We need an air-driven pick-and-place unit with one straight stroke out and one straight stroke down. It's for firms that assemble small parts on their own lines. They run two shifts, about three million cycles a year, and their own fitters do the repairs. Whatever wears at the ends of travel, and whatever reports arrival, must come off on the machine with hand tools, without a cupboard full of different spares; bigger jobs can go to the bench. We'd build about 300 a year.

It has to reach 100 mm and lift 60 mm at 500 mm/s with 7 kg on the tool face, gripper included. A fitter must be able to shorten each stroke by 20 mm at either end, and positions must repeat within 0.05 mm. Drawn in, it picks from a raised feeder, so there it has to stop higher, anywhere from 30 to 40 mm below the top. Further out it goes all the way down. The controller must know when it has arrived at each of these five places. The tool mustn't droop more than 0.2 mm at full reach, and if the stop circuit dumps the air, the load has to stay up.

It hangs on two upright 45 mm columns, 75 mm apart in line with the reach, indoors behind a guard. Drawn in and up, keep it within 480 mm long, 150 wide and 380 high without hoses and leads, and under 10 kg so one person can hang it. Grippers bolt on with four M4 on a 30 mm square, with 7 mm centring seats. Air is 6 bar, but some plants give 4 and some 8, through G1/8 ports; inputs are 24 V PNP on M8 plugs. We have mills, lathes, grinding, sheet metal, welding and printers in house, and the usual suppliers for castings, mouldings, gears, extrusions, heat treatment, plating and standard machine parts.

# The design

**1. What the slides must push and stop**

I estimate 1.4 kg for the part that goes up and down and 3.2 kg for the rest of what goes out. With 7 kg of payload the lift moves 8.4 kg (82 N) and the reach 11.6 kg. Stopping at 8 bar is the hardest case. Going down, ½ × 8.4 × 0.5² + (393 + 82 N) × 0.013 m = 7.2 J.

**2. The lift rides on the reach**

A horizontal slide (H) carries a vertical one (V) on its front plate. The other way round, the lift would carry the 4.5 kg reach slide too, and its tilting load would change with reach. Held air under the piston would need 2.9 bar instead of 1.9.

**3. One bar both pushes and guides**

- H's piston sits on a 20 mm rod that leaves the body at both ends and runs in ball bushes. A second 20 mm shaft, 36 mm below, stops it turning. A separate cylinder between two guide shafts would add a third bar.
- The rod takes up piston area, so the bore is 32 mm: π/4 × (32² − 20²) = 490 mm², or 294 N at 6 bar and 196 N at 4 bar. Reaching 500 mm/s within 20 mm takes 73 N. A 25 mm bore gives only 71 N at 4 bar, before friction.
- Droop sets the shaft size. At full reach 93 N hangs 165 mm ahead of the front bushes, which stand 196 mm from the rear ones. Two 20 mm shafts bend F·a²(a+b)/(3E·2I) = 0.09 mm; 16 mm shafts would bend 0.23 mm.
- At rest at full reach, the front bushes carry 93 × 361/196 = 171 N between them, and each is rated at 1170 N.

**4. H's body is built round a drawn tube**

Two milled blocks hold the bushes, seals and ports. An extruded middle section ties them together, and inside it the blocks trap a 34 × 1 stainless tube. The tube brings a finished bore, so the ways through the long extrusion need only drilling. Its hoop stress at 8 bar is 0.8 × 32/2 = 13 MPa. The piston stops 8 mm short of its end shoulders, so only the outside stops set position.

**5. V is one body**

- The cylinder and both guide bores are cut in one set-up in one aluminium bar, so they stay parallel.
- The bore is 25 mm with an 8 mm rod, which lifts with 264 N at 6 bar. At 4 bar it reaches 500 mm/s in 11 mm. A 20 mm bore would need 45 of the 60 mm.
- The shafts are 16 mm, pressed 7 mm deep into both plates.

**6. Dampers take the energy, screws set the place**

Rubber buffers would leave the end position to their own squash. Each end therefore has an oil damper (20 J, 15 mm stroke) beside a hard stop screw with 1 mm pitch. The damper uses 13 mm and keeps 2 in reserve. All five dampers are the same, and so are all five sensors. The stop screws and damper rods all meet C45 steel, whose hardening isn't specified yet: six equal pads, two push pins, an anvil, and a landing plate at the feeder.

On bare aluminium an H damper's rod would press with 6.5 J over 13 mm, 500 N on average, or about 70 MPa under its 3 mm tip. A pad spreads that over 31 mm², which makes 16 MPa. H's plates carry two pads each, for stop and damper, and V's body carries one for the down damper. The sixth stands on the front plate's top, which the feeder damper's rod reaches at the bottom of the full stroke if the feeder stop is set high. In the rear plate the clamp screw runs 9 mm below the pads' centres; at 4 mm its counterbore would leave a wall of only 2.25 mm under the damper's rod.

**7. The higher stop works only at the feeder**

A retractable stop would need its own actuator and valve. Instead, a landing block stands on H's front block, and a bracket on V's top plate carries a stop and damper that meet it only when the arm is drawn in. The screw sets this height from 23.5 to 48.5 mm below the top. The landing plate slides forward by 23 mm, to follow a shortened inner end.

**8. Each stop reports its own contact**

Switches along the cylinders would need moving after every stroke change, and would show the piston near its end rather than the stop in contact. Here each stop screw is hollow. A sprung pin stands 2 mm out of its face; on contact its tail comes from 2.5 to 0.5 mm from an inductive sensor rated to switch at 1.5 mm, about 1 mm before the faces meet.

**9. Trapped air holds the load**

A pilot-operated check valve sits on V's lifting port. With the air dumped it shuts, and 82 N / 441 mm² = 1.9 bar under the piston holds the load, if that much is trapped. Its pilot tube is teed from V's upper hose, so the lifting side empties only while V is driven down. Three throttles meter the other ports; the down stroke needs one in the check valve's own hose. H's hoses stand still. V's hoses and three sensor leads move with the arm and need slack. Hoses, leads and the two 5/2 valves belong to the machine.

**10. Columns and tool**

A 40 mm thick clamp grips the columns beside the slide, and its 15 mm tongue bolts under H. The gripper pattern sits on a separate adapter, so a different gripper changes one plain plate.

**Making, at 300 a year**

- Extruded, then machined: middle section, rear cover, V body. Each has a constant outline.
- Milled from 6061 plate: clamp, slide plates, bracket, adapter. Bores that must line up are cut in one set-up, slits last.
- Ground hardened shafting: H's rod, guide shafts. Grooves are cut with CBN.
- Turned: pistons, stop screws, pads, push pins, anvil, sensor holders and collets.
- Bought: bushes, dampers, sensors, valves, seals, clips, screws.

**Assembly and service**

1. Build and test V alone. Tighten its rod nut to 2 Nm with the ram up, so that the rod finds its centre.
2. Put H's piston on the bare rod, then the tube and middle section. Slide each block on from its own end, so that no rod seal crosses a groove.
3. Add the guide shaft and both plates. Run H out and bolt V on with an angle key.
4. Fit cover, fittings and clamp, then set the stops and dampers, and try them under air. I set 90 mm reach and 42 mm lift; backing the outer stop and damper out 10 turns, and the lower pair 18, gives full stroke.

Dampers and sensors unscrew in place; for an H damper, the sensor in line with it comes out first to make room. The pads unscrew with an 8 mm spanner, those on the rear plate once the cover is off, and the anvil's screw with a 2.5 mm key. For a push pin, take out the stop screw or damper above it and lower the ram: a 5 mm spanner then frees the pin, and a magnet lifts it out at the top. V's seals and all ball bushes need a bench press, because V's shafts and every bush are pressed in.

**Check against the brief**

- Strokes 100 and 60 mm: met. Shortening by 20 mm: met, 25 mm at each end.
- Feeder height 30 to 40 mm: met, 23.5 to 48.5 mm.
- 7 kg at 500 mm/s, 4 to 8 bar: piston forces suffice; air flow and damper landings are to be tested, the landings first.
- Repeat within 0.05 mm: to be tested.
- Droop 0.2 mm: shafts give 0.09 mm; bush play and joints add to it, to be tested.
- Five places reported: a sensor at each, but not shown. Its 1.5 mm is rated on a broad mild-steel target; on the 4 mm stainless pin in its steel tail the distance is to be measured, and must lie between 0.5 and 2.5 mm.
- Load stays up: by calculation yes from the top, where at least 4 bar is trapped; leakage is to be tested. Stopped on its way down, the ram may have less than 1.9 bar under it and sink; how far is to be worked out, and holding it there needs a rod lock. This isn't a safety lock. For work on V, a prop between its body and top plate holds the ram up, and then the hand vent valve in V's lower port lets out the trapped air. The prop isn't in the model yet and must come with the unit: a 26 × 4 mm aluminium tube, slotted to slip over a V shaft. It is 64 mm long, for the 64.5 mm gap at full stroke, and is sawn shorter where the upper stop is set lower.
- Size: met as drawn, 432 × 148 × 341 mm of 480 × 150 × 380, with the feeder stop backed right out. The vent valve is drawn standing 18 mm out of V's side. It may stand out no more than 20 mm, which makes the width 150 mm, so its length is to be checked on the supplier's drawing.
- Under 10 kg: 8 to 9 kg estimated, to be weighed.
- Columns, gripper, ports and plugs: met with 45 mm bores 75 mm apart, four M4 on a 30 mm square with 7 mm seats, G1/8, and 24 V PNP on M8, but H's two sensors need angled plugs, since full stroke leaves only 25 mm behind them.
- Three million cycles a year: not shown. That is 600 km for H's bushes; their life under braking, and that of seals and dampers, is to be worked out, then tested.
- Hand-tool service and common spares: met. Dampers, sensors, pads, anvil and push pins all unscrew on the machine; pressed in, the last three would need the bench.

Weak spots, which stay open:

- Drawing the arm in with the ram down would run the bracket's stop into the landing block, so the controller must wait for the "up" signal. The buyer has yet to confirm that it will.
- With the air dumped, H can be pushed by hand, which at the feeder can slide the ram off its landing plate. The buyer is to be asked whether H needs a lock; the model has none.

design.py (build123d, millimetres) builds the pieces and their assembly, and ends with product, the parts list, where each made piece names the folder of its shop programs. Its other words: bodies: what moves as one, the first standing still; joins: how the copies of a body hold; joints: a tree, each at 0 in the pose drawn; after: joints that move first; holds_by: the pair that keeps a setting, or hand, or load; stops: copies that meet at the end of a range; followers: pushed along until they touch; springs: their two ends; cables: drawn only; order: each copy with the way it comes from, and how far; show: about six seconds of the product at work; stands: false if it is held, hung or bolted down; mounted: what a wall, door or bench holds; carries: the load of its use; yearly: how many are made in a year; spec: the ratings, loads, sizes and flows of such a product; aside: pushed off its place meanwhile; drives: what moves each axis; tools: tool points with their payload. Part 1 of 3:

FILE: design.py
"""Pneumatic pick-and-place unit: a horizontal slide (H, 32 x 100) that carries a vertical slide (V, 25 x 60)."""

import math

from build123d import *


# ---------------------------------------------------------------- threads, screws and the module interface
G18, G18_PITCH, G18_DRILL = 9.728, 0.907, 8.8  # ISO 228 G1/8 air port
PORT_DEPTH = 8
FINE = 1  # pitch of stop screws, dampers and sensor holders
PITCH = {4: 0.7, 5: 0.8, 6: 1, 8: 1.25, 12: 1.75}
CLEAR = {4: 4.5, 5: 5.5, 6: 6.5, 8: 9, 12: 13}
CAP_HEAD = {5: (8.5, 5), 6: (10, 6), 8: (13, 8)}  # ISO 4762: across, high
CAP_BORE = {5: 9.5, 6: 10.5}
SUNK_HEAD = {4: 8.96, 6: 13.44, 12: 26.88}  # ISO 10642
KEY = {4: 2.5, 5: 4, 6: 5, 8: 6}  # hexagon keys of cap screws
CAP_DEPTH = 7  # counterbore for an M6 cap screw
RUN_OUT = 2  # pitches of drilled hole under a thread
MOUTH = 0.3  # chamfer at a tapped or reamed hole
LEAD = 0.5  # lead-in of a seat or a shaft end
RAMP_L, RAMP_ANGLE = 2, 15  # lead-in of a rod or tube end that a moving seal passes
K7 = 0.01  # by which the seat of a ball bush, K7 as light metal needs, lies under the bush's size
EDGE = 0.4  # broken edges
CORNER = 0.5  # upright corners of plates
GRID = 48
SEAT_D, SEAT_DEPTH = 9, 2.1  # K7 seat of a centring sleeve
SLEEVE_D, SLEEVE_L = 8.98, 4
MODULE_SCREW_L = 20
WIDTH = 60  # of both slides
PLATE_T = 15

# ---------------------------------------------------------------- column clamp
CLAMP_L, CLAMP_T, CLAMP_REACH = 140, 40, 100
TONGUE_T = 15  # the part under the slide
CLAMP_BACK = WIDTH / 2  # flush with the slide's far side
COLUMN_D, COLUMN_PITCH, COLUMN_Y = 45, 75, -62.5
SLIT_W = 3
PINCH_Y, PINCH_Z, PINCH_L, PINCH_DEPTH = -91, (9, 31), 55, 56
WASHER_T = 1.6

# ---------------------------------------------------------------- H slide: x from the body's front, z from its underside
H_STROKE, H_BORE = 100, 32
BLOCK_L, BLOCK_H, FLANGE_L, FLANGE_W, FLANGE_R = 52, 86.5, 20, 57, 2
MIDDLE_L = 122
H_LENGTH = MIDDLE_L + 2 * BLOCK_L
RIDGE_H, RIDGE_W, ROOF_ANGLE, EAVES_R = 74, 12, 30, 3
BOSS_W = 18
BOSS_R = 5.5  # root of the port boss
H_SHAFT_D, GUIDE_Z, ROD_Z = 20, 17, 53
H_BUSH_D, BUSH_L = 28, 30  # compact ball bush KH2030
H_SHAFT_WAY = 20.5
ROD_GROOVE_X, ROD_GROOVE_D, SEAL_GROOVE_W = 33, 24.9, 2.2
CHAMBER_X, CHAMBER_D = 39, 28
TUBE_D, TUBE_SEAT_D, TUBE_SEAT_L = 34, 34.1, 5
TUBE_L = MIDDLE_L + 2 * TUBE_SEAT_L - 0.4
TUBE_NOSE, TUBE_NOSE_L = 0.2, 0.6  # enters the O-ring in the block
TUBE_RING_D, TUBE_RING_W = 36.4, 2  # recess of the O-ring 34 x 1.5
TUBE_VOID_D, GUIDE_VOID_D = 34.4, 23  # the tube's way is drilled, since it backs the O-rings
H_PORT_X, H_AIR_D = 43, 5
STOP_Y, STOP_Z = 20, 77
LOCK_Y, LOCK_POCKET_D = 10, 10
LOCK_POCKET_L, LOCK_THREAD_L = (12, 10), 20  # at the stop and at the damper: each cone has 2.75 under it and each screw 1.75 or more
LOCK_D, LOCK_L, LOCK_BARREL, LOCK_ANGLE, LOCK_SCREW_L = 9.9, 7, 4, 30, 16
KEY_WAY_D = 4.5  # passes the key of a lock screw
TOP_HOLES_X, TOP_HOLE_L = (FLANGE_L / 2, 28), 10
SIDE_HOLES_Z, SIDE_HOLE_L = (25, 65), 12
TIE_Y, TIE_Z, TIE_SINK, TIE_L, TIE_DEPTH = 22, 37, 10, 55, 16  # screws from the blocks into the middle section
BASE_ROWS, BASE_HOLE_L = (-GRID, 0, GRID), 17
FRONT_Z0, REAR_Z0, PLATE_TOP = 2, 3, 83
REAR_W = 50
FRONT_SIDE_Z, REAR_SIDE_Z, PLATE_HOLE_L = (27, 71), (31, 57), 10
GRID_Z = 13  # lower row of the front plate
H_SEAT_L, H_SCREW_L, H_SCREW_DEPTH, H_SCREW_SINK = 5, 30, 24, 0.2  # the shafts stand in H7 seats
REAR_SET_D, REAR_SET_L, REAR_SET_TIP = 8, 16, 2  # ISO 4027, cone point
VEE_ROOT, VEE_W = 15.5, 1.5  # 90 degree groove in the guide shaft: the cone point bears on both flanks and keys the rear plate
REAR_SLIT_W, REAR_PINCH_Z, REAR_PINCH_L, REAR_PINCH_DEPTH = 2, 68, 30, 39  # the rear plate is clamped on the piston rod, by a screw that passes under the damper's pad
PAD_AF, PAD_T, PAD_THREAD, PAD_THREAD_L, PAD_HOLE_L = 8, 2, 4, 5, 5.5  # hard pad, screwed in where a stop screw or a damper's rod would meet aluminium
H_SPAN = 361  # over both plates
H_HOME_GAP, H_GAP = 3, 17  # front plate to body: at the inner stop, and as drawn
H_SHAFT_L = H_SPAN - (PLATE_T - H_SEAT_L)
H_PISTON_D, H_PISTON_L, H_PISTON_BORE = 31.6, 16, 20.05
H_PISTON_AT = H_SEAT_L + H_HOME_GAP + H_LENGTH / 2 + H_STROKE / 2 - H_PISTON_L / 2  # from the rod's front end
H_SEAL_AT, H_SEAL_ROOT, H_SEAL_BORE = 2.5, 27.1, 30
H_BAND_AT, H_BAND_W, H_BAND_ROOT = 7.5, 5.8, 29
CLIP_T, CLIP_SLOT, CLIP_ROOT = 1.2, 1.3, 19  # DIN 471 20 x 1.2
STATIC_ROOT, STATIC_W = 18.45, 1.4  # groove of the O-ring 18 x 1
ROD_SEAL_D, SEAL_W = 22, 2

COVER_L, COVER_T, COVER_R = 140, 1.5, 1.5
COVER_NOTCH_L, COVER_NOTCH_Z, COVER_SLOT_W = 20.5, 16, 6.6
COVER_PLAY, COVER_SEAT_Z = 0.15, 36  # the walls clear the flange above the side screws
BEAD_W, BEAD_Z = 66.6, 10  # the beads' crests, before they are rounded
BEAD_TOP, BEAD_FOOT_W, BEAD_FOOT_R = 14, 60, 2
LIP_Y, LIP_T, TRACK_H = 27.2, 1.2, 1.4  # the floor's track
CATCH_X, CATCH_W, CATCH_DEPTH = 26, 3, 0.9  # pocket for each of the floor's barbs
FLOOR_T, FLOOR_W, FINGER_L, FINGER_W, FINGER_GAP = 1, 56.4, 21, 3.5, 1.2
BARB_H, BARB_CREST, BARB_IN, BARB_OUT = 0.9, 1, 35, 55  # the ramps' angles, going in and coming out
COVER_SCREW_D, COVER_SCREW_T, COVER_SCREW_L, COVER_SLOT = 20, 3, 10, (1.5, 1.2)
COVER_TOP_SCREW_L = 8

# ---------------------------------------------------------------- landing block of the third position, on the front block
FOOT_X, LANDING_L, FOOT_W, FOOT_T = -14, 48, 35, 10
SPACER_L, SPACER_T = 35, 15
LANDING_X, LANDING_W, LANDING_T = -17, 38, 10
LANDING_SCREW_X, LANDING_SCREW_Y, LANDING_SCREW_L = 2, 10, 30
SLOT_X, SLOT_SINK = (-2, 25), 4.5
FOOT_SINK, FOOT_SCREW_L = 5.2, 12

# ---------------------------------------------------------------- V slide: x from the body's back, z from its underside
V_STROKE, V_BORE = 60, 25
V_L, V_DEPTH, V_CORNER, V_SPAN = 110, 67, 3, 202.5
V_ROWS, V_HOLE_L = (9, 9 + GRID, 85 - GRID, 85), 14
V_PISTON_X, V_BORE_L = -18, 99  # the bore is honed and hard anodised
V_MOUTH_ANGLE = 30  # lead-ins of the cap's O-ring and the piston seal
V_SHAFT_D, V_SHAFT_X, V_SHAFT_Y, V_BUSH_D = 16, -42, 16, 24  # compact ball bush KH1630
V_PORT_X, V_PORT_Z, V_AIR_D = -24, (15, 95), 4
UP_DAMPER, UP_STOP = (-57.5, 0), (-7, -15.5)  # in the body
DOWN_DAMPER, DOWN_STOP = (-11.5, 21.5), (-26, -4)  # in the top plate
THIRD_DAMPER, THIRD_STOP = (8.5, -7.5), (8, 9)  # in the bracket; the damper's nut passes the up stop's holder by 0.7, corner to corner
UP_DAMPER_DEPTH, UP_STOP_DEPTH, PUSH_WAY_D = 40, 38, 7  # deep enough for the shortest stroke
SET_X, SET_Z, SET_DEPTH, SET_L = -60.5, 105, 11, 8
LOCK_PIN_D, LOCK_PIN_L, LOCK_WAY_L = 4, 15, 26
V_SIDE_Z, V_SIDE_L, V_DOWEL_Z, DOWEL_D, V_DOWEL_L = V_L / 2, 10, 63, 3, 4
ANVIL_D, ANVIL_T, ANVIL_FLAT = 30, 4, 11.5
ANVIL_SCREW_L, ANVIL_HOLE_L = 10, 6.5  # M4; the hole ends 3 above the cylinder
CAP_SEAT_D, CAP_SEAT_L, CAP_D, CAP_L = 26, 19, 25.95, 16.35  # the seat runs past the port, which so can't cut the piston's seal
CAP_NECK_D, CAP_NECK_AT, CAP_NECK_L, CAP_FLATS = 19, 9.4, 5, 20  # air goes round the neck and past two flats
V_CLIP_Z, V_CLIP_BORE, V_CLIP_GROOVE = 1.8, 27, 28.4  # DIN 472 27 x 1.2; in this bore the cap's O-ring passes the groove untouched
CAP_RING_AT, CAP_RING_W, CAP_RING_ROOT = 5.5, 2.1, 23.6  # groove of the O-ring 23 x 1.5
WIPER_D, WIPER_L, WIPER_LIP_D, WIPER_LIP_L, CAP_BORE_D = 14, 4.5, 12.5, 1.2, 8.1
V_PISTON_D, V_PISTON_L, V_PISTON_BORE = 24.5, 12, 6
V_SEAL_AT, V_SEAL_W, V_SEAL_ROOT = 1.8, 2.5, 19  # groove of the pneumatic piston seal 25 x 19
V_BAND_AT, V_BAND_W, V_BAND_ROOT = 6, 4.2, 22  # groove of the guide ring
V_ROD_D, V_ROD_L, V_ROD_PRESS_D, V_ROD_THREAD_L = 8, 82, 6.02, 14.5
RIVET_L = 0.8  # the rod's end is riveted flush into a countersink of the piston
ROD_KEY, ROD_KEY_L, ROD_PILOT_D, ROD_PILOT_L = 2.5, 3, 2.6, 4  # hexagon socket in the tip, which holds the rod against its nut
V_HOME_GAP, V_GAP = 1, 3  # tool plate to body: at the upper stop, and as drawn
V_PLATE_X = (-68, -1)
TOP_T = 12
V_SEAT_D, V_SEAT_L, V_END_DEPTH, V_SCREW_L = 15.98, 7, 18, 20  # the shafts, ground to h6 as sold, are pressed into deep P7 seats, which take the moment of the stops
V_SHAFT_L = V_SPAN - PLATE_T - TOP_T + 2 * V_SEAT_L
PUSH_D, PUSH_L, PUSH_THREAD, PUSH_THREAD_L = 6, 99, 4, 10
PUSH_FLATS, PUSH_FLATS_L, PUSH_FLATS_AT = 5, 6, 6  # for a spanner, with the ram down
PUSH_SINK, PUSH_SINK_D = 4, 6.5  # the damper's pin stands lower, so that its thread holds by one diameter
NUT_BORE_D, NUT_BORE_L = 14, 9
V_SCREW_SINK = 0.2  # keeps the shafts' screws under the tool face
TOOL_X = -32
TOOL_HOLES = [*[(TOOL_X + side * GRID / 2, side * GRID / 2) for side in (-1, 1)], *[(TOOL_X, side * GRID / 2) for side in (-1, 1)]]  # the grid's diagonal takes the sleeves
TOOL_ROW_X, TOOL_M5_Y, TOOL_DOWEL_Y, TOOL_DOWEL_D, TOOL_DOWEL_L = -55.5, 15, 9, 4, 3.1
TOOL_SIDE_M6_L, TOOL_SIDE_M5_L = 8.5, 7
DAMPER_WAY_D, NOTCH_X, NOTCH_Y, NOTCH_R = 17, -15.5, -7.5, 6
ADAPTER_X = (-63, -1)
GRIPPER_GRID, GRIPPER_SEAT_D, GRIPPER_SEAT_L = 30, 7, 1.6
BRACKET_H, BRACKET_ARM_T, BRACKET_RELIEF_R = 21, 11, 7.5
BRACKET_X, BRACKET_TIP_Y, BRACKET_Y = (-17, 6, 17.5), 5, 19  # tip, widest place, end
BRACKET_SCREW, BRACKET_SCREW_L = (-7, 1), 30  # toward the stop from the middle of the foot, which so stays shut up to 1100 N
BRACKET_DOWEL, DOWEL_L, DOWEL_HOLE_L = (-4.5, 8), 10, 5.5

# ---------------------------------------------------------------- stop screws, sensors and dampers: z from the striking face
STOP_M12 = (12, 62, 13, 7)  # thread, its length with the run-out, hexagon, its length
STOP_M8 = (8, 42, 10, 5)
STOP_M8_LONG = (8, 74, 10, 5)
STOP_NOSE = 0.8
TAIL_D, TAIL_L = 10, 8
PIN_D, PIN_WAY_D, PIN_PROUD, PIN_TRAVEL = 4, 4.2, 2, 2.5
SPRING_ROOM_D, SPRING_ROOM_L = 7.5, 11
E_CLIP_ROOT, E_CLIP_D, E_CLIP_T, E_CLIP_SLOT = 3.2, 7, 0.6, 0.65  # DIN 6799 3.2
TAIL_BUSH_D, TAIL_BUSH_L = 7.58, 3
SPRING_D, SPRING_WIRE, SPRING_COILS, SPRING_FREE = 6, 0.5, 4, 11
SPRING_L = SPRING_ROOM_L - TAIL_BUSH_L - E_CLIP_T
HOLDER_AF, HOLDER_L, HOLDER_GAP = 12, 24, 0.5
HOLDER_MOUTH_D, HOLDER_MOUTH_L, HOLDER_THREAD_L, HOLDER_BORE_D, HOLDER_BORE_L, HOLDER_WAY_D = 10.2, 1.5, 10, 9, 14, 6.6
COLLET_D, COLLET_BORE, COLLET_L, COLLET_ANGLE, COLLET_SLIT = 8.8, 6.45, 8, 30, 0.8
SENSOR_D, SENSOR_L = 6.5, 44
DAMPER_D, DAMPER_L, DAMPER_STROKE, DAMPER_ROD_D = 14, 79, 15, 4
DAMPER_RESERVE = 2
STROKE_CUT = 25  # by which each stop can shorten the stroke
STOP_NUT, DAMPER_NUT = (8, 10, 3), (14, 17, 4)  # thread, hexagon, height
# The gap that each stop leaves as set: H's from the body's end to the plate, V's from the underside of the plate or arm that holds it to what it meets.
OUT_STOP_SET, DOWN_STOP_SET, THIRD_STOP_SET = 12, 18.5, 50.5

THROTTLE_AXIS, THROTTLE_REACH, THROTTLE_STEM = 9.5, 21, 10
CHECK_AXIS, CHECK_REACH, CHECK_STEM = 16, 40, 12  # the piloted check valve on V's lifting port
PILOT_D, PILOT_L = 4, 14  # push-in socket for its pilot tube
VENT_REACH = 18  # of the hand vent valve; 20 at most, for the width
FITTING_THREAD_L = 6
THROTTLE_AIMS, CHECK_AIM = (0, 10, 40), 110  # outlets, from +x: H front, H rear, V top; V bottom

UP, DOWN, AHEAD, BEHIND, NEAR, FAR = (0, 0, 1), (0, 0, -1), (-1, 0, 0), (1, 0, 0), (0, -1, 0), (0, 1, 0)
ON, UNDER = (Align.CENTER, Align.CENTER, Align.MIN), (Align.CENTER, Align.CENTER, Align.MAX)
SIDES = (-1, 1)


# ---------------------------------------------------------------- features
def tan(degrees):
    return math.tan(math.radians(degrees))


RAMP = RAMP_L * tan(RAMP_ANGLE)  # on a side


def heading(degrees, length=1):
    return length * math.cos(math.radians(degrees)), length * math.sin(math.radians(degrees))


def at(point, way=UP, across=None):
    """A place at point whose z axis looks along way."""
    return Plane(origin=point, x_dir=across, z_dir=way).location


def spots(way, points):
    """Places for holes in a face that looks along way."""
    return Locations(*[at(point, way) for point in points])


def bore(d, depth, lead=0):
    Cylinder(d / 2, depth, align=UNDER, mode=Mode.SUBTRACT)
    if lead:
        Cone(d / 2, d / 2 + lead, lead, align=UNDER, mode=Mode.SUBTRACT)


def tapped(d, depth, pitch=None, core=None, lead=MOUTH):
    pitch = pitch or PITCH[d]
    bore(d, depth, lead)
    bore(core or round(d - pitch, 1), depth + RUN_OUT * pitch)


def sleeve_seat():
    bore(SEAT_D, SEAT_DEPTH, MOUTH)


def dowel_hole(d=DOWEL_D, depth=DOWEL_HOLE_L):
    bore(d, depth, MOUTH)
    bore(d - 0.1, depth + 0.6)


def counterbored(size, through, sink=CAP_DEPTH):
    bore(CLEAR[size], through)
    bore(CAP_BORE[size], sink)


def countersunk(size, through, sink=0):
    bore(CLEAR[size], through, (SUNK_HEAD[size] - CLEAR[size]) / 2 + sink)


def air_port(way_d, way_l):
    tapped(G18, PORT_DEPTH, G18_PITCH, G18_DRILL)
    bore(way_d, way_l)


def groove(root, outer, start, width):
    """A ring-shaped cut about z."""
    with Locations((0, 0, start)):
        add(ring(root, outer, width), mode=Mode.SUBTRACT)


def ring(inner, outer, length):
    return Solid.make_cylinder(outer / 2, length) - Solid.make_cylinder(inner / 2, length)


def half_section(*points):
    """The outline of a turned piece, as (diameter, z)."""
    with BuildSketch(Plane.XZ) as section:
        with BuildLine():
            Polyline(*[(d / 2, z) for d, z in points], close=True)
        make_face()
    return section.sketch


def hexagon(across, start, length, bevel=30):
    """A hexagon bar with its corners bevelled at both ends."""
    corners, drop = across / math.cos(math.pi / 6), (across / math.cos(math.pi / 6) - across) / 2 * tan(bevel)
    with BuildPart(mode=Mode.PRIVATE) as bar:
        with BuildSketch(Plane.XY.offset(start)):
            RegularPolygon(across / 2, 6, major_radius=False)
        extrude(amount=length)
        ends = (0, start), (across - 0.2, start), (corners + 0.2, start + drop + 0.2 * tan(bevel)), (corners + 0.2, start + length - drop - 0.2 * tan(bevel)), (across - 0.2, start + length), (0, start + length)
        revolve(half_section(*ends), Axis.Z, mode=Mode.INTERSECT)
    return bar.part


def socket(across, top, depth):
    with Locations((0, 0, top - depth)):
        add(Solid.extrude(Face(Wire.make_polygon([heading(60 * k, across / math.sqrt(3)) for k in range(6)])), (0, 0, depth)), mode=Mode.SUBTRACT)


def plate_outline(x, y, plane=Plane.XY):
    with BuildSketch(plane) as outline:
        with Locations((sum(x) / 2, sum(y) / 2)):
            RectangleRounded(x[1] - x[0], y[1] - y[0], CORNER)
    return outline.sketch


def break_edges(part, axis=Axis.Z, size=EDGE):
    faces = part.faces().sort_by(axis)
    chamfer(faces[0].outer_wire().edges() + faces[-1].outer_wire().edges(), size)


def both(width):
    return -width / 2, width / 2


# ---------------------------------------------------------------- column clamp
COLUMNS = [(side * COLUMN_PITCH / 2, COLUMN_Y) for side in SIDES]
BASE_HOLES = [(x, side * GRID / 2) for x in BASE_ROWS for side in SIDES]
CLAMP_HOLES = [(x, y) for x, y in BASE_HOLES if x]
CLAMP_SLEEVES = [(x, y) for x, y in CLAMP_HOLES if x * y > 0]
CHEEK_L = (CLAMP_L - COLUMN_PITCH) / 2
TONGUE_Z = CLAMP_T - TONGUE_T


def clamp_outline():
    return plate_outline(both(CLAMP_L), (-CLAMP_REACH, CLAMP_BACK))


def make_column_clamp():
    with BuildPart() as clamp:
        extrude(clamp_outline(), CLAMP_T)
        break_edges(clamp)
        with Locations((0, -WIDTH / 2, 0)):
            Box(CLAMP_L, CLAMP_REACH, TONGUE_Z, align=(Align.CENTER, Align.MIN, Align.MIN), mode=Mode.SUBTRACT)
        for way, z in ((UP, CLAMP_T), (DOWN, 0)):
            with spots(way, [(*column, z) for column in COLUMNS]):
                bore(COLUMN_D, CLAMP_T / 2, LEAD)
        with Locations(*[(x, y, 0) for x, y in COLUMNS]):
            Box(SLIT_W, CLAMP_REACH, CLAMP_T, align=(Align.CENTER, Align.MAX, Align.MIN), mode=Mode.SUBTRACT)
        for side in SIDES:
            with spots((side, 0, 0), [(side * CLAMP_L / 2, PINCH_Y, z) for z in PINCH_Z]):
                tapped(8, PINCH_DEPTH)
                bore(CLEAR[8], CHEEK_L)
        with spots(DOWN, [(x, y, TONGUE_Z) for x, y in CLAMP_HOLES]):
            counterbored(6, TONGUE_T)
        with spots(UP, [(x, y, CLAMP_T) for x, y in CLAMP_SLEEVES]):
            sleeve_seat()
    return clamp.part


def make_centring_sleeve():
    with BuildPart() as sleeve:
        Cylinder(SLEEVE_D / 2, SLEEVE_L)
        break_edges(sleeve, size=MOUTH)
        Hole(CLEAR[6] / 2)
    return sleeve.part


# ---------------------------------------------------------------- H slide
def roof_z(y):
    return RIDGE_H - (y - RIDGE_W / 2) * tan(ROOF_ANGLE)


def roof_outline(boss=False):
    """The section of the middle piece, or of a guide block with its port boss."""
    half = [(WIDTH / 2, 0), (WIDTH / 2, roof_z(WIDTH / 2))] + ([(BOSS_W / 2, roof_z(BOSS_W / 2)), (BOSS_W / 2, BLOCK_H)] if boss else [(RIDGE_W / 2, RIDGE_H)])
    with BuildSketch(Plane.YZ) as outline:
        Polygon(*half, *[(-y, z) for y, z in reversed(half)], align=None)
        for (_, z), radius in zip(half, (CORNER, EAVES_R, BOSS_R, CORNER) if boss else (CORNER, EAVES_R, EAVES_R)):
            fillet([corner for corner in outline.vertices() if abs(corner.Y - z) < 1e-6], radius)
    return outline.sketch


def flange_outline():
    with BuildSketch(Plane.YZ) as outline:
        Rectangle(FLANGE_W, BLOCK_H, align=(Align.CENTER, Align.MIN))
        fillet(outline.vertices().group_by(Axis.Y)[-1], FLANGE_R)
        fillet(outline.vertices().group_by(Axis.Y)[0], CORNER)
    return outline.sketch


def make_middle_section():
    with BuildPart() as middle:
        extrude(roof_outline(), MIDDLE_L, dir=BEHIND)
        for d, z in ((TUBE_VOID_D, ROD_Z), (GUIDE_VOID_D, GUIDE_Z)):
            with spots(AHEAD, [(0, 0, z)]):
                bore(d, MIDDLE_L)
        for way, x in ((AHEAD, 0), (BEHIND, MIDDLE_L)):
            with spots(way, [(x, side * TIE_Y, TIE_Z) for side in SIDES]):
                tapped(6, TIE_DEPTH)
                sleeve_seat()
        with spots(DOWN, [(MIDDLE_L / 2 + x, y, 0) for x, y in BASE_HOLES]):
            tapped(6, BASE_HOLE_L)
            sleeve_seat()
    return middle.part


def make_guide_block():
    with BuildPart() as block:
        extrude(flange_outline(), FLANGE_L, dir=BEHIND)
        with spots(AHEAD, [(0, -STOP_Y, STOP_Z)]):
            bore(STOP_M12[0], FLANGE_L, MOUTH)
        with spots(AHEAD, [(0, STOP_Y, STOP_Z)]):
            bore(DAMPER_D, FLANGE_L, MOUTH)
        extrude(Pos(FLANGE_L, 0, 0) * roof_outline(boss=True), BLOCK_L - FLANGE_L, dir=BEHIND)
        with spots(AHEAD, [(0, 0, GUIDE_Z), (0, 0, ROD_Z)]):
            bore(H_BUSH_D - K7, BUSH_L, LEAD)
            bore(H_SHAFT_WAY, BLOCK_L)
        with spots(BEHIND, [(0, 0, ROD_Z)]):
            groove(H_SHAFT_D, ROD_GROOVE_D, ROD_GROOVE_X, SEAL_GROOVE_W)
        with spots(BEHIND, [(BLOCK_L, 0, ROD_Z)]):
            bore(CHAMBER_D, BLOCK_L - CHAMBER_X)
            bore(TUBE_SEAT_D, TUBE_SEAT_L)
            bore(TUBE_RING_D, TUBE_RING_W, MOUTH)
        with spots(AHEAD, [(0, side * TIE_Y, TIE_Z) for side in SIDES]):
            counterbored(6, BLOCK_L, TIE_SINK)
        with spots(BEHIND, [(BLOCK_L, side * TIE_Y, TIE_Z) for side in SIDES]):
            sleeve_seat()
        with spots(UP, [(H_PORT_X, 0, BLOCK_H)]):
            air_port(H_AIR_D, BLOCK_H - ROD_Z)
        with spots(UP, [(x, 0, BLOCK_H) for x in TOP_HOLES_X]):
            tapped(5, TOP_HOLE_L)
        for side, depth in zip(SIDES, LOCK_POCKET_L):
            with spots(UP, [(FLANGE_L / 2, side * LOCK_Y, BLOCK_H)]):
                bore(LOCK_POCKET_D, depth)
                tapped(4, LOCK_THREAD_L)
        for side in SIDES:
            with spots((0, side, 0), [(FLANGE_L / 2, side * FLANGE_W / 2, z) for z in SIDE_HOLES_Z]):
                tapped(6, SIDE_HOLE_L)
    return block.part


def make_cylinder_tube():
    end = [(H_BORE, RAMP_L), (H_BORE + 2 * RAMP, 0), (TUBE_D - 2 * TUBE_NOSE, 0), (TUBE_D, TUBE_NOSE_L)]
    with BuildPart() as tube:
        revolve(half_section(*end, *[(d, TUBE_L - z) for d, z in reversed(end)]), Axis.Z)
    return tube.part


def make_h_piston():
    with BuildPart() as piston:
        Cylinder(H_PISTON_D / 2, H_PISTON_L, align=ON)
        Hole(H_PISTON_BORE / 2)
        chamfer(piston.edges().filter_by(GeomType.CIRCLE), MOUTH)
        groove(H_SEAL_ROOT, H_BORE, H_SEAL_AT, SEAL_GROOVE_W)
        groove(H_BAND_ROOT, H_BORE, H_BAND_AT, H_BAND_W)
    return piston.part


def shaft(d, length, thread, depth, ends, lead=LEAD, lead_l=LEAD):
    end = [(0, 0), (d - 2 * lead, 0), (d, lead_l)]
    with BuildPart(mode=Mode.PRIVATE) as bar:
        revolve(half_section(*end, *[(across, length - z) for across, z in reversed(end)]), Axis.Z)
        with Locations(*[at((0, 0, 0), DOWN), at((0, 0, length))][:ends]):
            tapped(thread, depth)
    return bar.part


ROD_GROOVES = ((CLIP_ROOT, H_PISTON_AT - CLIP_SLOT, CLIP_SLOT), (STATIC_ROOT, H_PISTON_AT + (H_PISTON_L - STATIC_W) / 2, STATIC_W), (CLIP_ROOT, H_PISTON_AT + H_PISTON_L, CLIP_SLOT))


def make_h_piston_rod():
    with BuildPart() as rod:
        add(shaft(H_SHAFT_D, H_SHAFT_L, 12, H_SCREW_DEPTH, 1, RAMP, RAMP_L))
        for root, start, width in ROD_GROOVES:
            groove(root, H_BORE, start, width)
    return rod.part


def vee_groove(root):
    """The groove under the rear plate's set screw, as (diameter, z), with z from the shaft's front end."""
    middle, rim = H_SHAFT_L - PLATE_T / 2, H_SHAFT_D + 1
    half = (VEE_W + rim - root) / 2
    return [(rim, middle + half), (root, middle + VEE_W / 2), (root, middle - VEE_W / 2), (rim, middle - half)]


def make_h_guide_shaft():
    with BuildPart() as guide:
        add(shaft(H_SHAFT_D, H_SHAFT_L, 12, H_SCREW_DEPTH, 1))
        revolve(half_section(*vee_groove(VEE_ROOT)), Axis.Z, mode=Mode.SUBTRACT)
    return guide.part


def make_strike_pad():
    with BuildPart() as pad:
        add(hexagon(PAD_AF, 0, PAD_T))
        Cylinder(PAD_THREAD / 2, PAD_THREAD_L, align=UNDER)
        chamfer(pad.edges().group_by(Axis.Z)[0], MOUTH)
    return pad.part


FRONT_GRID = [(side * GRID / 2, GRID_Z + row) for row in (0, GRID) for side in SIDES]


def front_plate_outline():
    return plate_outline(both(WIDTH), (FRONT_Z0, PLATE_TOP), Plane.YZ)


def make_front_plate():
    with BuildPart() as plate:
        extrude(front_plate_outline(), PLATE_T, dir=BEHIND)
        break_edges(plate, Axis.X)
        with spots(AHEAD, [(0, 0, GUIDE_Z), (0, 0, ROD_Z)]):
            countersunk(12, PLATE_T, H_SCREW_SINK)
        with spots(BEHIND, [(PLATE_T, 0, GUIDE_Z), (PLATE_T, 0, ROD_Z)]):
            bore(H_SHAFT_D, H_SEAT_L, MOUTH)
        with spots(BEHIND, [(PLATE_T, side * STOP_Y, STOP_Z) for side in SIDES]):
            tapped(PAD_THREAD, PAD_HOLE_L)
        with spots(UP, [(*THIRD_DAMPER, PLATE_TOP)]):
            tapped(PAD_THREAD, PAD_HOLE_L)
        with spots(BEHIND, [(PLATE_T, y, z) for y, z in FRONT_GRID]):
            counterbored(6, PLATE_T)
        with spots(AHEAD, [(0, y, z) for y, z in FRONT_GRID]):
            sleeve_seat()
        for side in SIDES:
            with spots((0, side, 0), [(PLATE_T / 2, side * WIDTH / 2, z) for z in FRONT_SIDE_Z]):
                tapped(6, PLATE_HOLE_L)
    return plate.part


def rear_plate_outline():
    return plate_outline(both(REAR_W), (REAR_Z0, PLATE_TOP), Plane.YZ)


def make_rear_plate():
    with BuildPart() as plate:
        extrude(rear_plate_outline(), PLATE_T, dir=BEHIND)
        break_edges(plate, Axis.X)
        with spots(AHEAD, [(0, 0, GUIDE_Z), (0, 0, ROD_Z)]):
            bore(H_SHAFT_D, PLATE_T, MOUTH)
        with spots(AHEAD, [(0, side * STOP_Y, STOP_Z) for side in SIDES]):
            tapped(PAD_THREAD, PAD_HOLE_L)
        with spots(NEAR, [(PLATE_T / 2, -REAR_W / 2, REAR_PINCH_Z)]):
            tapped(6, REAR_PINCH_DEPTH)
            counterbored(6, REAR_W / 2)
        with Locations((PLATE_T / 2, 0, ROD_Z)):
            Box(PLATE_T, REAR_SLIT_W, PLATE_TOP - ROD_Z, align=ON, mode=Mode.SUBTRACT)
        with spots(NEAR, [(PLATE_T / 2, -REAR_W / 2, GUIDE_Z)]):
            bore(REAR_SET_D, REAR_W / 2, MOUTH)
        for side in SIDES:
            with spots((0, side, 0), [(PLATE_T / 2, side * REAR_W / 2, z) for z in REAR_SIDE_Z]):
                tapped(6, PLATE_HOLE_L)
    return plate.part


LOCK_TIP_D = LOCK_D - 2 * (LOCK_L - LOCK_BARREL) * tan(LOCK_ANGLE)


def make_lock_cone():
    with BuildPart() as cone:
        revolve(half_section((0, 0), (LOCK_D, 0), (LOCK_D, -LOCK_BARREL), (LOCK_TIP_D, -LOCK_L), (0, -LOCK_L)), Axis.Z)
        countersunk(4, LOCK_L)
    return cone.part


def lock_height(thread):
    """Where a lock cone's top stands when it bears on a thread of that size."""
    return STOP_Z + LOCK_BARREL + (thread / 2 / math.cos(math.radians(LOCK_ANGLE)) - (STOP_Y - LOCK_Y - LOCK_D / 2)) / tan(LOCK_ANGLE)


def cover_section():
    """An extruded channel with a bead along each edge, and under the bead the track of the floor."""
    inner, track_top = FLANGE_W / 2, 2 * LIP_T + TRACK_H
    slope = (BEAD_W - BEAD_FOOT_W) / 2 / BEAD_Z
    corners = [
        (WIDTH / 2, BLOCK_H + COVER_T, COVER_R + COVER_T), (WIDTH / 2, BEAD_TOP, COVER_R), (BEAD_W / 2, BEAD_Z, COVER_R + COVER_T), (BEAD_FOOT_W / 2, 0, BEAD_FOOT_R),
        (LIP_Y, 0, EDGE), (LIP_Y, LIP_T, EDGE), (inner, LIP_T, 0), (inner, LIP_T + TRACK_H, 0), (LIP_Y, LIP_T + TRACK_H, EDGE), (LIP_Y, track_top, EDGE),
        (BEAD_FOOT_W / 2 + slope * track_top - COVER_T, track_top, CORNER), (BEAD_W / 2 - COVER_T - 0.2, BEAD_Z - 0.3, COVER_R), (inner, BEAD_TOP - 0.5, COVER_R + COVER_T), (inner, COVER_SEAT_Z, 0),
        (inner + COVER_PLAY, BLOCK_H, COVER_R),
    ]
    with BuildSketch(Plane.YZ) as section:
        Polygon(*[(-y, z) for y, z, _ in corners], *[(y, z) for y, z, _ in reversed(corners)], align=None)
        for y, z, radius in corners:
            if radius:
                fillet([corner for corner in section.vertices() if math.dist((abs(corner.X), corner.Y), (y, z)) < 1e-6], radius)
    return section.sketch


def make_cover():
    with BuildPart() as cover:
        extrude(cover_section(), COVER_L, dir=BEHIND)
        with BuildSketch(Plane.XZ):
            Rectangle(COVER_NOTCH_L, COVER_NOTCH_Z, align=Align.MIN)
            with Locations((FLANGE_L / 2, COVER_NOTCH_Z)):
                SlotCenterToCenter(2 * (SIDE_HOLES_Z[0] - COVER_NOTCH_Z), COVER_SLOT_W, rotation=90)
        extrude(amount=WIDTH, both=True, mode=Mode.SUBTRACT)
        with BuildSketch():
            with Locations((CATCH_X, 0)):
                SlotOverall(FLANGE_W + 2 * CATCH_DEPTH, CATCH_W, rotation=90)
        extrude(amount=LIP_T + TRACK_H, mode=Mode.SUBTRACT)
        with spots(UP, [(FLANGE_L / 2, 0, BLOCK_H + COVER_T)]):
            bore(CLEAR[5], COVER_T)
        with spots(UP, [(FLANGE_L / 2, side * LOCK_Y, BLOCK_H + COVER_T) for side in SIDES]):
            bore(KEY_WAY_D, COVER_T)
    return cover.part


def floor_corners():
    """A finger at each front corner carries a barb that is ramped both ways, more steeply behind, so that the floor stays in but pulls out by hand."""
    y, front, rear = FLOOR_W / 2, CATCH_X - BARB_CREST / 2, CATCH_X + BARB_CREST / 2
    tip = front - 2 * BARB_H / tan(BARB_IN)
    half = [
        (COVER_L, y), (rear + BARB_H / tan(BARB_OUT), y), (rear, y + BARB_H), (front, y + BARB_H), (tip, y - BARB_H), (tip, y - FINGER_W),
        (tip + FINGER_L, y - FINGER_W), (tip + FINGER_L, y - FINGER_W - FINGER_GAP), (COVER_NOTCH_L, y - FINGER_W - FINGER_GAP),
    ]
    return half + [(x, -y) for x, y in reversed(half)]


def make_cover_floor():
    with BuildPart() as floor:
        with BuildSketch():
            Polygon(*floor_corners(), align=None)
        extrude(amount=FLOOR_T)
    return floor.part


def make_cover_screw():
    with BuildPart() as screw:
        Cylinder(COVER_SCREW_D / 2, COVER_SCREW_T, align=ON)
        Cylinder(3, COVER_SCREW_L, align=UNDER)
        chamfer(screw.edges().group_by(Axis.Z)[-1], LEAD)
        chamfer(screw.edges().group_by(Axis.Z)[0], STOP_NOSE)
        with Locations((0, 0, COVER_SCREW_T)):
            Box(COVER_SCREW_D, *COVER_SLOT, align=UNDER, mode=Mode.SUBTRACT)
    return screw.part


# ---------------------------------------------------------------- landing block
LANDING_SCREWS = [(LANDING_SCREW_X, side * LANDING_SCREW_Y) for side in SIDES]
KEY_WAYS = [(FLANGE_L / 2, side * LOCK_Y) for side in SIDES]  # from the plate's slots down to the lock screws


def foot_outline():
    return plate_outline((FOOT_X, FOOT_X + LANDING_L), both(FOOT_W))


def make_landing_foot():
    with BuildPart() as foot:
        extrude(foot_outline(), FOOT_T)
        break_edges(foot)
        with spots(UP, [(x, 0, FOOT_T) for x in TOP_HOLES_X]):
            counterbored(5, FOOT_T, FOOT_SINK)
        with spots(UP, [(x, y, FOOT_T) for x, y in LANDING_SCREWS]):
            tapped(5, FOOT_T)
        with spots(UP, [(x, y, FOOT_T) for x, y in KEY_WAYS]):
            bore(KEY_WAY_D, FOOT_T)
    return foot.part


def spacer_outline():
    return plate_outline((FOOT_X, FOOT_X + SPACER_L), both(FOOT_W))


def make_landing_spacer():
    with BuildPart() as spacer:
        extrude(spacer_outline(), SPACER_T)
        break_edges(spacer)
        with spots(UP, [(x, y, SPACER_T) for x, y in LANDING_SCREWS]):
            bore(CLEAR[5], SPACER_T, MOUTH)
        with spots(UP, [(x, y, SPACER_T) for x, y in KEY_WAYS]):
            bore(KEY_WAY_D, SPACER_T)
    return spacer.part


def landing_outline():
    return plate_outline((LANDING_X, LANDING_X + LANDING_L), both(LANDING_W))


def make_landing_plate():
    with BuildPart() as plate:
        extrude(landing_outline(), LANDING_T)
        break_edges(plate)
        for width, depth in ((CAP_BORE[5], SLOT_SINK), (CLEAR[5], LANDING_T)):
            with BuildSketch(Plane.XY.offset(LANDING_T)):
                with Locations(*[(sum(SLOT_X) / 2, y) for _, y in LANDING_SCREWS]):
                    SlotCenterToCenter(SLOT_X[1] - SLOT_X[0], width)
            extrude(amount=-depth, mode=Mode.SUBTRACT)
    return plate.part


# ---------------------------------------------------------------- V slide
V_SHAFTS = [(V_SHAFT_X, side * V_SHAFT_Y) for side in SIDES]
V_BACK_HOLES = [(0, side * GRID / 2, z) for z in V_ROWS for side in SIDES]
CAP_Z = V_CLIP_Z + CLIP_SLOT
V_LEAD_INS = ((V_CLIP_BORE, CAP_SEAT_D, CAP_Z), (CAP_SEAT_D, V_BORE, CAP_SEAT_L))  # from which bore, into which, at what depth


def v_body_corners():
    half = [(0, WIDTH / 2), (V_CORNER - V_DEPTH, WIDTH / 2), (-V_DEPTH, WIDTH / 2 - V_CORNER)]
    return half + [(x, -y) for x, y in reversed(half)]


def make_v_body():
    with BuildPart() as body:
        with BuildSketch():
            Polygon(*v_body_corners(), align=None)
        extrude(amount=V_L)
        break_edges(body, size=LEAD)
        for way, z in ((UP, V_L), (DOWN, 0)):
            with spots(way, [(x, y, z) for x, y in V_SHAFTS]):
                bore(V_BUSH_D - K7, V_L / 2, LEAD)
        with spots(DOWN, [(V_PISTON_X, 0, 0)]):
            bore(V_BORE, V_BORE_L)
            bore(CAP_SEAT_D, CAP_SEAT_L)
            bore(V_CLIP_BORE, CAP_Z, LEAD)
        for wide, narrow, z in V_LEAD_INS:
            with spots(DOWN, [(V_PISTON_X, 0, z)]):
                Cone(narrow / 2, wide / 2, (wide - narrow) / 2 / tan(V_MOUTH_ANGLE), align=UNDER, mode=Mode.SUBTRACT)
        with Locations((V_PISTON_X, 0, 0)):
            groove(V_BORE, V_CLIP_GROOVE, V_CLIP_Z, CLIP_SLOT)
        with spots(DOWN, [(*UP_DAMPER, 0), (*UP_STOP, 0)]):
            bore(PUSH_WAY_D, V_L, LEAD)
        with spots(UP, [(*UP_DAMPER, V_L)]):
            tapped(DAMPER_D, UP_DAMPER_DEPTH, FINE)
        with spots(UP, [(*UP_STOP, V_L)]):
            tapped(STOP_M8[0], UP_STOP_DEPTH, FINE)
        with spots(UP, [(V_PISTON_X, 0, V_L)]):
            tapped(4, ANVIL_HOLE_L)
        with spots(UP, [(*DOWN_DAMPER, V_L)]):
            tapped(PAD_THREAD, PAD_HOLE_L)
        with spots(BEHIND, V_BACK_HOLES):
            tapped(6, V_HOLE_L)
            sleeve_seat()
        for side in SIDES:
            way, y = (0, side, 0), side * WIDTH / 2
            with spots(way, [(V_PORT_X, y, z) for z in V_PORT_Z]):
                air_port(V_AIR_D, WIDTH / 2)
            with spots(way, [(UP_DAMPER[0], y, V_SIDE_Z)]):
                tapped(5, V_SIDE_L)
                sleeve_seat()
            with spots(way, [(UP_DAMPER[0], y, V_DOWEL_Z)]):
                bore(DOWEL_D, V_DOWEL_L)
        with spots(NEAR, [(SET_X, -WIDTH / 2, SET_Z)]):
            tapped(5, SET_DEPTH)
            bore(5 - PITCH[5], LOCK_WAY_L)
    return body.part


def make_v_shaft():
    return shaft(V_SHAFT_D, V_SHAFT_L, 6, V_END_DEPTH, 2)


def make_v_piston():
    with BuildPart() as piston:
        Cylinder(V_PISTON_D / 2, V_PISTON_L, align=ON)
        Hole(V_PISTON_BORE / 2)
        chamfer(piston.edges().filter_by(GeomType.CIRCLE), MOUTH)
        with spots(UP, [(0, 0, V_PISTON_L)]):
            bore(V_PISTON_BORE, V_PISTON_L, RIVET_L)
        groove(V_SEAL_ROOT, V_BORE, V_SEAL_AT, V_SEAL_W)
        groove(V_BAND_ROOT, V_BORE, V_BAND_AT, V_BAND_W)
    return piston.part


def v_rod_blank(seat_l):
    """The piston rod before it is riveted."""
    with BuildPart(mode=Mode.PRIVATE) as rod:
        revolve(half_section((0, 0), (V_ROD_D - 2 * RAMP, 0), (V_ROD_D, RAMP_L), (V_ROD_D, V_ROD_L), (0, V_ROD_L)), Axis.Z)
        Cylinder(2.5, V_ROD_THREAD_L, align=UNDER)
        with Locations((0, 0, V_ROD_L)):
            Cylinder(V_ROD_PRESS_D / 2, seat_l, align=ON)
        break_edges(rod, size=LEAD)
        with spots(DOWN, [(0, 0, -V_ROD_THREAD_L)]):
            bore(ROD_PILOT_D, ROD_PILOT_L)
        socket(ROD_KEY, ROD_KEY_L - V_ROD_THREAD_L, ROD_KEY_L)
    return rod.part


def make_v_piston_rod():
    with BuildPart() as rod:
        add(v_rod_blank(V_PISTON_L))
        with Locations((0, 0, V_ROD_L + V_PISTON_L)):
            Cone(V_PISTON_BORE / 2, V_PISTON_BORE / 2 + RIVET_L, RIVET_L, align=UNDER)
    return rod.part


def make_cylinder_cap():
    with BuildPart() as cap:
        Cylinder(CAP_D / 2, CAP_L, align=ON)
        chamfer(cap.edges().group_by(Axis.Z)[-1], LEAD)
        Hole(CAP_BORE_D / 2)
        with spots(DOWN, [(0, 0, 0)]):
            bore(WIPER_LIP_D, WIPER_LIP_L + WIPER_L, MOUTH)
        groove(CAP_BORE_D, WIPER_D, WIPER_LIP_L, WIPER_L)
        groove(CAP_RING_ROOT, CAP_SEAT_D, CAP_RING_AT, CAP_RING_W)
        groove(CAP_NECK_D, CAP_SEAT_D, CAP_NECK_AT, CAP_NECK_L)
        with Locations(*[(0, side * (CAP_FLATS + CAP_D) / 2, CAP_NECK_AT) for side in SIDES]):
            Box(CAP_D, CAP_D, CAP_L, align=ON, mode=Mode.SUBTRACT)
    return cap.part


def make_anvil():
    with BuildPart() as anvil:
        Cylinder(ANVIL_D / 2, ANVIL_T, align=ON)
        break_edges(anvil, size=LEAD)
        with spots(UP, [(0, 0, ANVIL_T)]):
            countersunk(4, ANVIL_T)
        with Locations((ANVIL_FLAT, 0, 0)):  # clears the stop screw's nut
            Box(ANVIL_D, ANVIL_D, ANVIL_T, align=(Align.MIN, Align.CENTER, Align.MIN), mode=Mode.SUBTRACT)
    return anvil.part


def make_push_pin():
    with BuildPart() as pin:
        Cylinder(PUSH_D / 2, PUSH_L, align=ON)
        Cylinder(PUSH_THREAD / 2, PUSH_THREAD_L, align=UNDER)
        break_edges(pin, size=MOUTH)
        with Locations(*[(0, side * (PUSH_FLATS + PUSH_D) / 2, PUSH_FLATS_AT) for side in SIDES]):
            Box(PUSH_D, PUSH_D, PUSH_FLATS_L, align=ON, mode=Mode.SUBTRACT)
    return pin.part


def make_lock_pin():
    with BuildPart() as pin:
        Cylinder(LOCK_PIN_D / 2, LOCK_PIN_L, align=ON)
        break_edges(pin, size=0.2)
    return pin.part


def tool_plate_outline():
    return plate_outline(V_PLATE_X, both(WIDTH))


def make_tool_plate():
    with BuildPart() as plate:
        extrude(tool_plate_outline(), PLATE_T)
        break_edges(plate)
        with spots(UP, [(x, y, PLATE_T) for x, y in V_SHAFTS]):
            bore(V_SEAT_D, V_SEAT_L, MOUTH)
        with spots(DOWN, [(x, y, 0) for x, y in V_SHAFTS]):
            countersunk(6, PLATE_T, V_SCREW_SINK)
        with spots(UP, [(*UP_DAMPER, PLATE_T - PUSH_SINK), (*UP_STOP, PLATE_T)]):
            tapped(PUSH_THREAD, PLATE_T)
        with spots(UP, [(*UP_DAMPER, PLATE_T)]):
            bore(PUSH_SINK_D, PUSH_SINK, MOUTH)
        with spots(DOWN, [(V_PISTON_X, 0, 0)]):
            bore(CLEAR[5], PLATE_T)
            bore(NUT_BORE_D, NUT_BORE_L)
        with spots(DOWN, [(x, y, 0) for x, y in TOOL_HOLES]):
            tapped(6, PLATE_T)
            sleeve_seat()
        with spots(DOWN, [(TOOL_ROW_X, side * TOOL_M5_Y, 0) for side in SIDES]):
            tapped(5, PLATE_T)
        with spots(DOWN, [(TOOL_ROW_X, side * TOOL_DOWEL_Y, 0) for side in SIDES]):
            bore(TOOL_DOWEL_D, TOOL_DOWEL_L)
        with spots(AHEAD, [(V_PLATE_X[0], side * GRID / 2, PLATE_T / 2) for side in SIDES]):
            tapped(6, TOOL_SIDE_M6_L)
            sleeve_seat()
        with spots(AHEAD, [(V_PLATE_X[0], side * TOOL_M5_Y, PLATE_T / 2) for side in SIDES]):
            tapped(5, TOOL_SIDE_M5_L)
        with spots(AHEAD, [(V_PLATE_X[0], side * TOOL_DOWEL_Y, PLATE_T / 2) for side in SIDES]):
            bore(TOOL_DOWEL_D, TOOL_DOWEL_L)
    return plate.part


def top_plate_outline():
    (x0, x1), (y0, y1) = V_PLATE_X, both(WIDTH)
    with BuildSketch() as outline:
        Polygon((x0, y0), (NOTCH_X, y0), (NOTCH_X, NOTCH_Y), (x1, NOTCH_Y), (x1, y1), (x0, y1), align=None)
        corners = outline.vertices().sort_by_distance((NOTCH_X, NOTCH_Y))
        fillet(corners[1:], CORNER)
        fillet(outline.vertices().sort_by_distance((NOTCH_X, NOTCH_Y))[0], NOTCH_R)
    return outline.sketch


def make_top_plate():
    with BuildPart() as plate:
        extrude(top_plate_outline(), TOP_T)
        break_edges(plate)
        with spots(UP, [(x, y, TOP_T) for x, y in V_SHAFTS]):
            countersunk(6, TOP_T)
        with spots(DOWN, [(x, y, 0) for x, y in V_SHAFTS]):
            bore(V_SEAT_D, V_SEAT_L, MOUTH)
        with spots(UP, [(*UP_DAMPER, TOP_T)]):
            bore(DAMPER_WAY_D, TOP_T, MOUTH)
        for place, thread in ((DOWN_DAMPER, DAMPER_D), (DOWN_STOP, STOP_M8[0]), (BRACKET_SCREW, 6)):
            with spots(UP, [(*place, TOP_T)]):
                bore(thread, TOP_T, MOUTH)
        with spots(UP, [(*BRACKET_DOWEL, TOP_T)]):
            dowel_hole()
        with spots(AHEAD, [(V_PLATE_X[0], side * GRID / 2, TOP_T / 2) for side in SIDES]):
            tapped(6, PLATE_HOLE_L)
    return plate.part


GRIPPER_HOLES = [(TOOL_X + u * GRIPPER_GRID / 2, v * GRIPPER_GRID / 2) for u in SIDES for v in SIDES]


def adapter_outline():
    return plate_outline(ADAPTER_X, both(WIDTH))


def make_tool_adapter():
    with BuildPart() as adapter:
        extrude(adapter_outline(), PLATE_T)
        break_edges(adapter)
        with spots(DOWN, [(x, y, 0) for x, y in TOOL_HOLES]):
            counterbored(6, PLATE_T)
        with spots(UP, [(x, y, PLATE_T) for x, y in TOOL_HOLES[:2]]):
            sleeve_seat()
        with spots(DOWN, [(x, y, 0) for x, y in GRIPPER_HOLES]):
            tapped(4, PLATE_T)
            bore(GRIPPER_SEAT_D, GRIPPER_SEAT_L, MOUTH)
    return adapter.part


def bracket_outline():
    half = list(zip(BRACKET_X, (BRACKET_TIP_Y, BRACKET_Y, BRACKET_Y)))
    with BuildSketch() as outline:
        Polygon(*[(x, -y) for x, y in half], *reversed(half), align=None)
        with Locations(UP_STOP):  # passes the sensor holder of the body's stop
            Circle(BRACKET_RELIEF_R, mode=Mode.SUBTRACT)
        fillet(outline.vertices(), CORNER)
    return outline.sketch


def make_stop_bracket():
    with BuildPart() as bracket:
        extrude(bracket_outline(), BRACKET_H)
        chamfer(bracket.faces().sort_by(Axis.Z)[-1].edges(), EDGE)
        with Locations((V_PLATE_X[1], 0, 0)):
            Box(WIDTH, WIDTH, BRACKET_H - BRACKET_ARM_T, align=(Align.MIN, Align.CENTER, Align.MIN), mode=Mode.SUBTRACT)
        with spots(UP, [(*BRACKET_SCREW, BRACKET_H)]):
            countersunk(6, BRACKET_H)
        for place, thread in ((THIRD_DAMPER, DAMPER_D), (THIRD_STOP, STOP_M8[0])):
            with spots(UP, [(*place, BRACKET_H)]):
                bore(thread, BRACKET_H, MOUTH)
        with spots(DOWN, [(*BRACKET_DOWEL, 0)]):
            dowel_hole()
    return bracket.part


# ---------------------------------------------------------------- stop screws and their sensing parts
def stop_length(size):
    return size[1] + size[3] + TAIL_L

def stop_screw(size):
    thread, length, across, head = size
    with BuildPart() as screw:
        Cylinder(thread / 2, length, align=ON)
        with Locations((0, 0, length + head)):
            Cylinder(TAIL_D / 2, TAIL_L, align=ON)
        break_edges(screw, size=STOP_NOSE)
        add(hexagon(across, length, head))
        with spots(UP, [(0, 0, stop_length(size))]):
            bore(PIN_WAY_D, stop_length(size))
            bore(SPRING_ROOM_D, SPRING_ROOM_L, 0.2)
    return screw.part


def make_stop_screw_m12():
    return stop_screw(STOP_M12)


def make_stop_screw_m8():
    return stop_screw(STOP_M8)


def make_long_stop_screw():
    return stop_screw(STOP_M8_LONG)


def sensing_pin(size):
    with BuildPart() as pin:
        with Locations((0, 0, -PIN_PROUD)):
            Cylinder(PIN_D / 2, PIN_PROUD + stop_length(size) - PIN_TRAVEL, align=ON)
        break_edges(pin, size=MOUTH)
        groove(E_CLIP_ROOT, PIN_WAY_D, stop_length(size) - SPRING_ROOM_L, E_CLIP_SLOT)
    return pin.part


def make_sensing_pin_m12():
    return sensing_pin(STOP_M12)


def make_sensing_pin_m8():
    return sensing_pin(STOP_M8)


def make_long_sensing_pin():
    return sensing_pin(STOP_M8_LONG)


def make_pin_spring():
    with BuildPart() as spring:
        Cylinder(SPRING_D / 2, SPRING_L, align=ON)
        Hole(SPRING_D / 2 - SPRING_WIRE)
    return spring.part


def make_tail_bush():
    with BuildPart() as bush:
        Cylinder(TAIL_BUSH_D / 2, TAIL_BUSH_L, align=UNDER)
        chamfer(bush.edges().group_by(Axis.Z)[0], MOUTH)
        Hole(PIN_WAY_D / 2)
    return bush.part


HOLDER_CONE_END = HOLDER_BORE_L + (HOLDER_BORE_D - HOLDER_WAY_D) / 2 / tan(COLLET_ANGLE)
COLLET_BARREL = HOLDER_BORE_L + (HOLDER_BORE_D - COLLET_D) / 2 / tan(COLLET_ANGLE) - (TAIL_L - HOLDER_GAP)
COLLET_TIP_D = COLLET_D - 2 * (COLLET_L - COLLET_BARREL) * tan(COLLET_ANGLE)


def make_sensor_holder():
    with BuildPart() as holder:
        add(hexagon(HOLDER_AF, 0, HOLDER_L))
        with spots(DOWN, [(0, 0, 0)]):
            bore(HOLDER_MOUTH_D, HOLDER_MOUTH_L)
            bore(TAIL_D, HOLDER_THREAD_L)
        revolve(half_section((0, 0), (HOLDER_BORE_D, 0), (HOLDER_BORE_D, HOLDER_BORE_L), (HOLDER_WAY_D, HOLDER_CONE_END), (HOLDER_WAY_D, HOLDER_L), (0, HOLDER_L)), Axis.Z, mode=Mode.SUBTRACT)
    return holder.part


def make_sensor_collet():
    with BuildPart() as collet:
        revolve(half_section((COLLET_BORE, 0), (COLLET_D, 0), (COLLET_D, COLLET_BARREL), (COLLET_TIP_D, COLLET_L), (COLLET_BORE, COLLET_L)), Axis.Z)
        Box(COLLET_D, COLLET_SLIT, COLLET_L, align=(Align.MIN, Align.CENTER, Align.MIN), mode=Mode.SUBTRACT)
    return collet.part


# ---------------------------------------------------------------- bought parts
def make_sensor():
    """Inductive, with a three-pin M8 snap plug."""
    d, end = SENSOR_D, SENSOR_L
    with BuildPart() as sensor:
        revolve(half_section((0, 0), (d - 0.4, 0), (d, 0.2), (d, end - 10), (d - 0.5, end - 9.7), (d, end - 9.4), (d, end - 7.5), (d - 0.6, end - 7), (d, end - 6), (d, end - 4.5), (d - 0.8, end - 3.8), (d - 0.8, end - 2.2), (d, end - 1.5), (d, end), (5.2, end), (5.2, end - 7), (0, end - 7)), Axis.Z)
        with Locations((0, 0, end - 7)):
            with Locations((1.7, 0), (0, 1.7), (-1.7, 0)):
                Cylinder(0.5, 5.5, align=ON)
        for angle in range(45, 360, 90):  # windows of the lamp
            with spots((*heading(angle), 0), [(*heading(angle, d / 2), end - 12)]):
                bore(1.2, 0.4)
    return sensor.part


def make_damper():
    with BuildPart() as damper:
        Cylinder(DAMPER_D / 2, DAMPER_L, align=ON)
        break_edges(damper, size=1)
        with BuildSketch(Plane.XY.offset(DAMPER_L)):
            Circle(DAMPER_D)
            RegularPolygon(6.5, 6, major_radius=False, mode=Mode.SUBTRACT)
        extrude(amount=-10, mode=Mode.SUBTRACT)
        with spots(UP, [(0, 0, DAMPER_L)]):
            bore(9, 0.6)
        Cylinder(DAMPER_ROD_D / 2 + 0.03, 10, align=ON, mode=Mode.SUBTRACT)
        with Locations((0, 0, 10)):
            Cylinder(4.5, DAMPER_STROKE + 5, align=ON, mode=Mode.SUBTRACT)
    return damper.part


def make_damper_plunger():
    with BuildPart() as plunger:
        with Locations((0, 0, 10)):
            Cylinder(DAMPER_ROD_D / 2, DAMPER_STROKE + 10, align=UNDER)
            chamfer(plunger.edges().group_by(Axis.Z)[0], LEAD)
            Cylinder(4.47, 5, align=ON)
    return plunger.part


def make_throttle_screw():
    with BuildPart() as screw:
        revolve(half_section((4, -FITTING_THREAD_L), (G18 - 1, -FITTING_THREAD_L), (G18, 0.5 - FITTING_THREAD_L), (G18, 0), (14, 0), (14, 1.5), (THROTTLE_STEM, 1.5), (THROTTLE_STEM, 25), (THROTTLE_STEM - 2, 26), (7, 26), (7, 23), (6.4, 23), (6.4, 26.3), (0, 26.3), (0, 12), (4, 12)), Axis.Z)
        add(hexagon(13, 17.5, 4.5))
        with Locations((0, 0, 26.3)):
            Box(6.6, 1.2, 1.5, align=UNDER, mode=Mode.SUBTRACT)
        with spots(BEHIND, [(THROTTLE_STEM / 2, 0, THROTTLE_AXIS)]):
            bore(4, THROTTLE_STEM / 2)
    return screw.part


def make_throttle_banjo():
    with BuildPart() as banjo:
        with Locations((0, 0, THROTTLE_AXIS)):
            Sphere(10.2)
            with Locations((2, 0, 0)):
                Box(20, 16, 16, mode=Mode.INTERSECT)
        with Locations(at((0, 0, THROTTLE_AXIS), BEHIND)):
            Cylinder(6, THROTTLE_REACH, align=ON)
        with spots(BEHIND, [(THROTTLE_REACH, 0, THROTTLE_AXIS)]):
            bore(8, 4)
            bore(6, 13)
            bore(4, THROTTLE_REACH)
        Cylinder(THROTTLE_STEM / 2, 20, align=ON, mode=Mode.SUBTRACT)
    return banjo.part


def make_throttle_ring():
    """Releases the 6 mm tube."""
    with BuildPart() as release:
        revolve(half_section((6, -4), (8, -4), (8, 0), (11, 0), (11, 2), (10, 2.5), (6, 2.5)), Axis.Z)
    return release.part
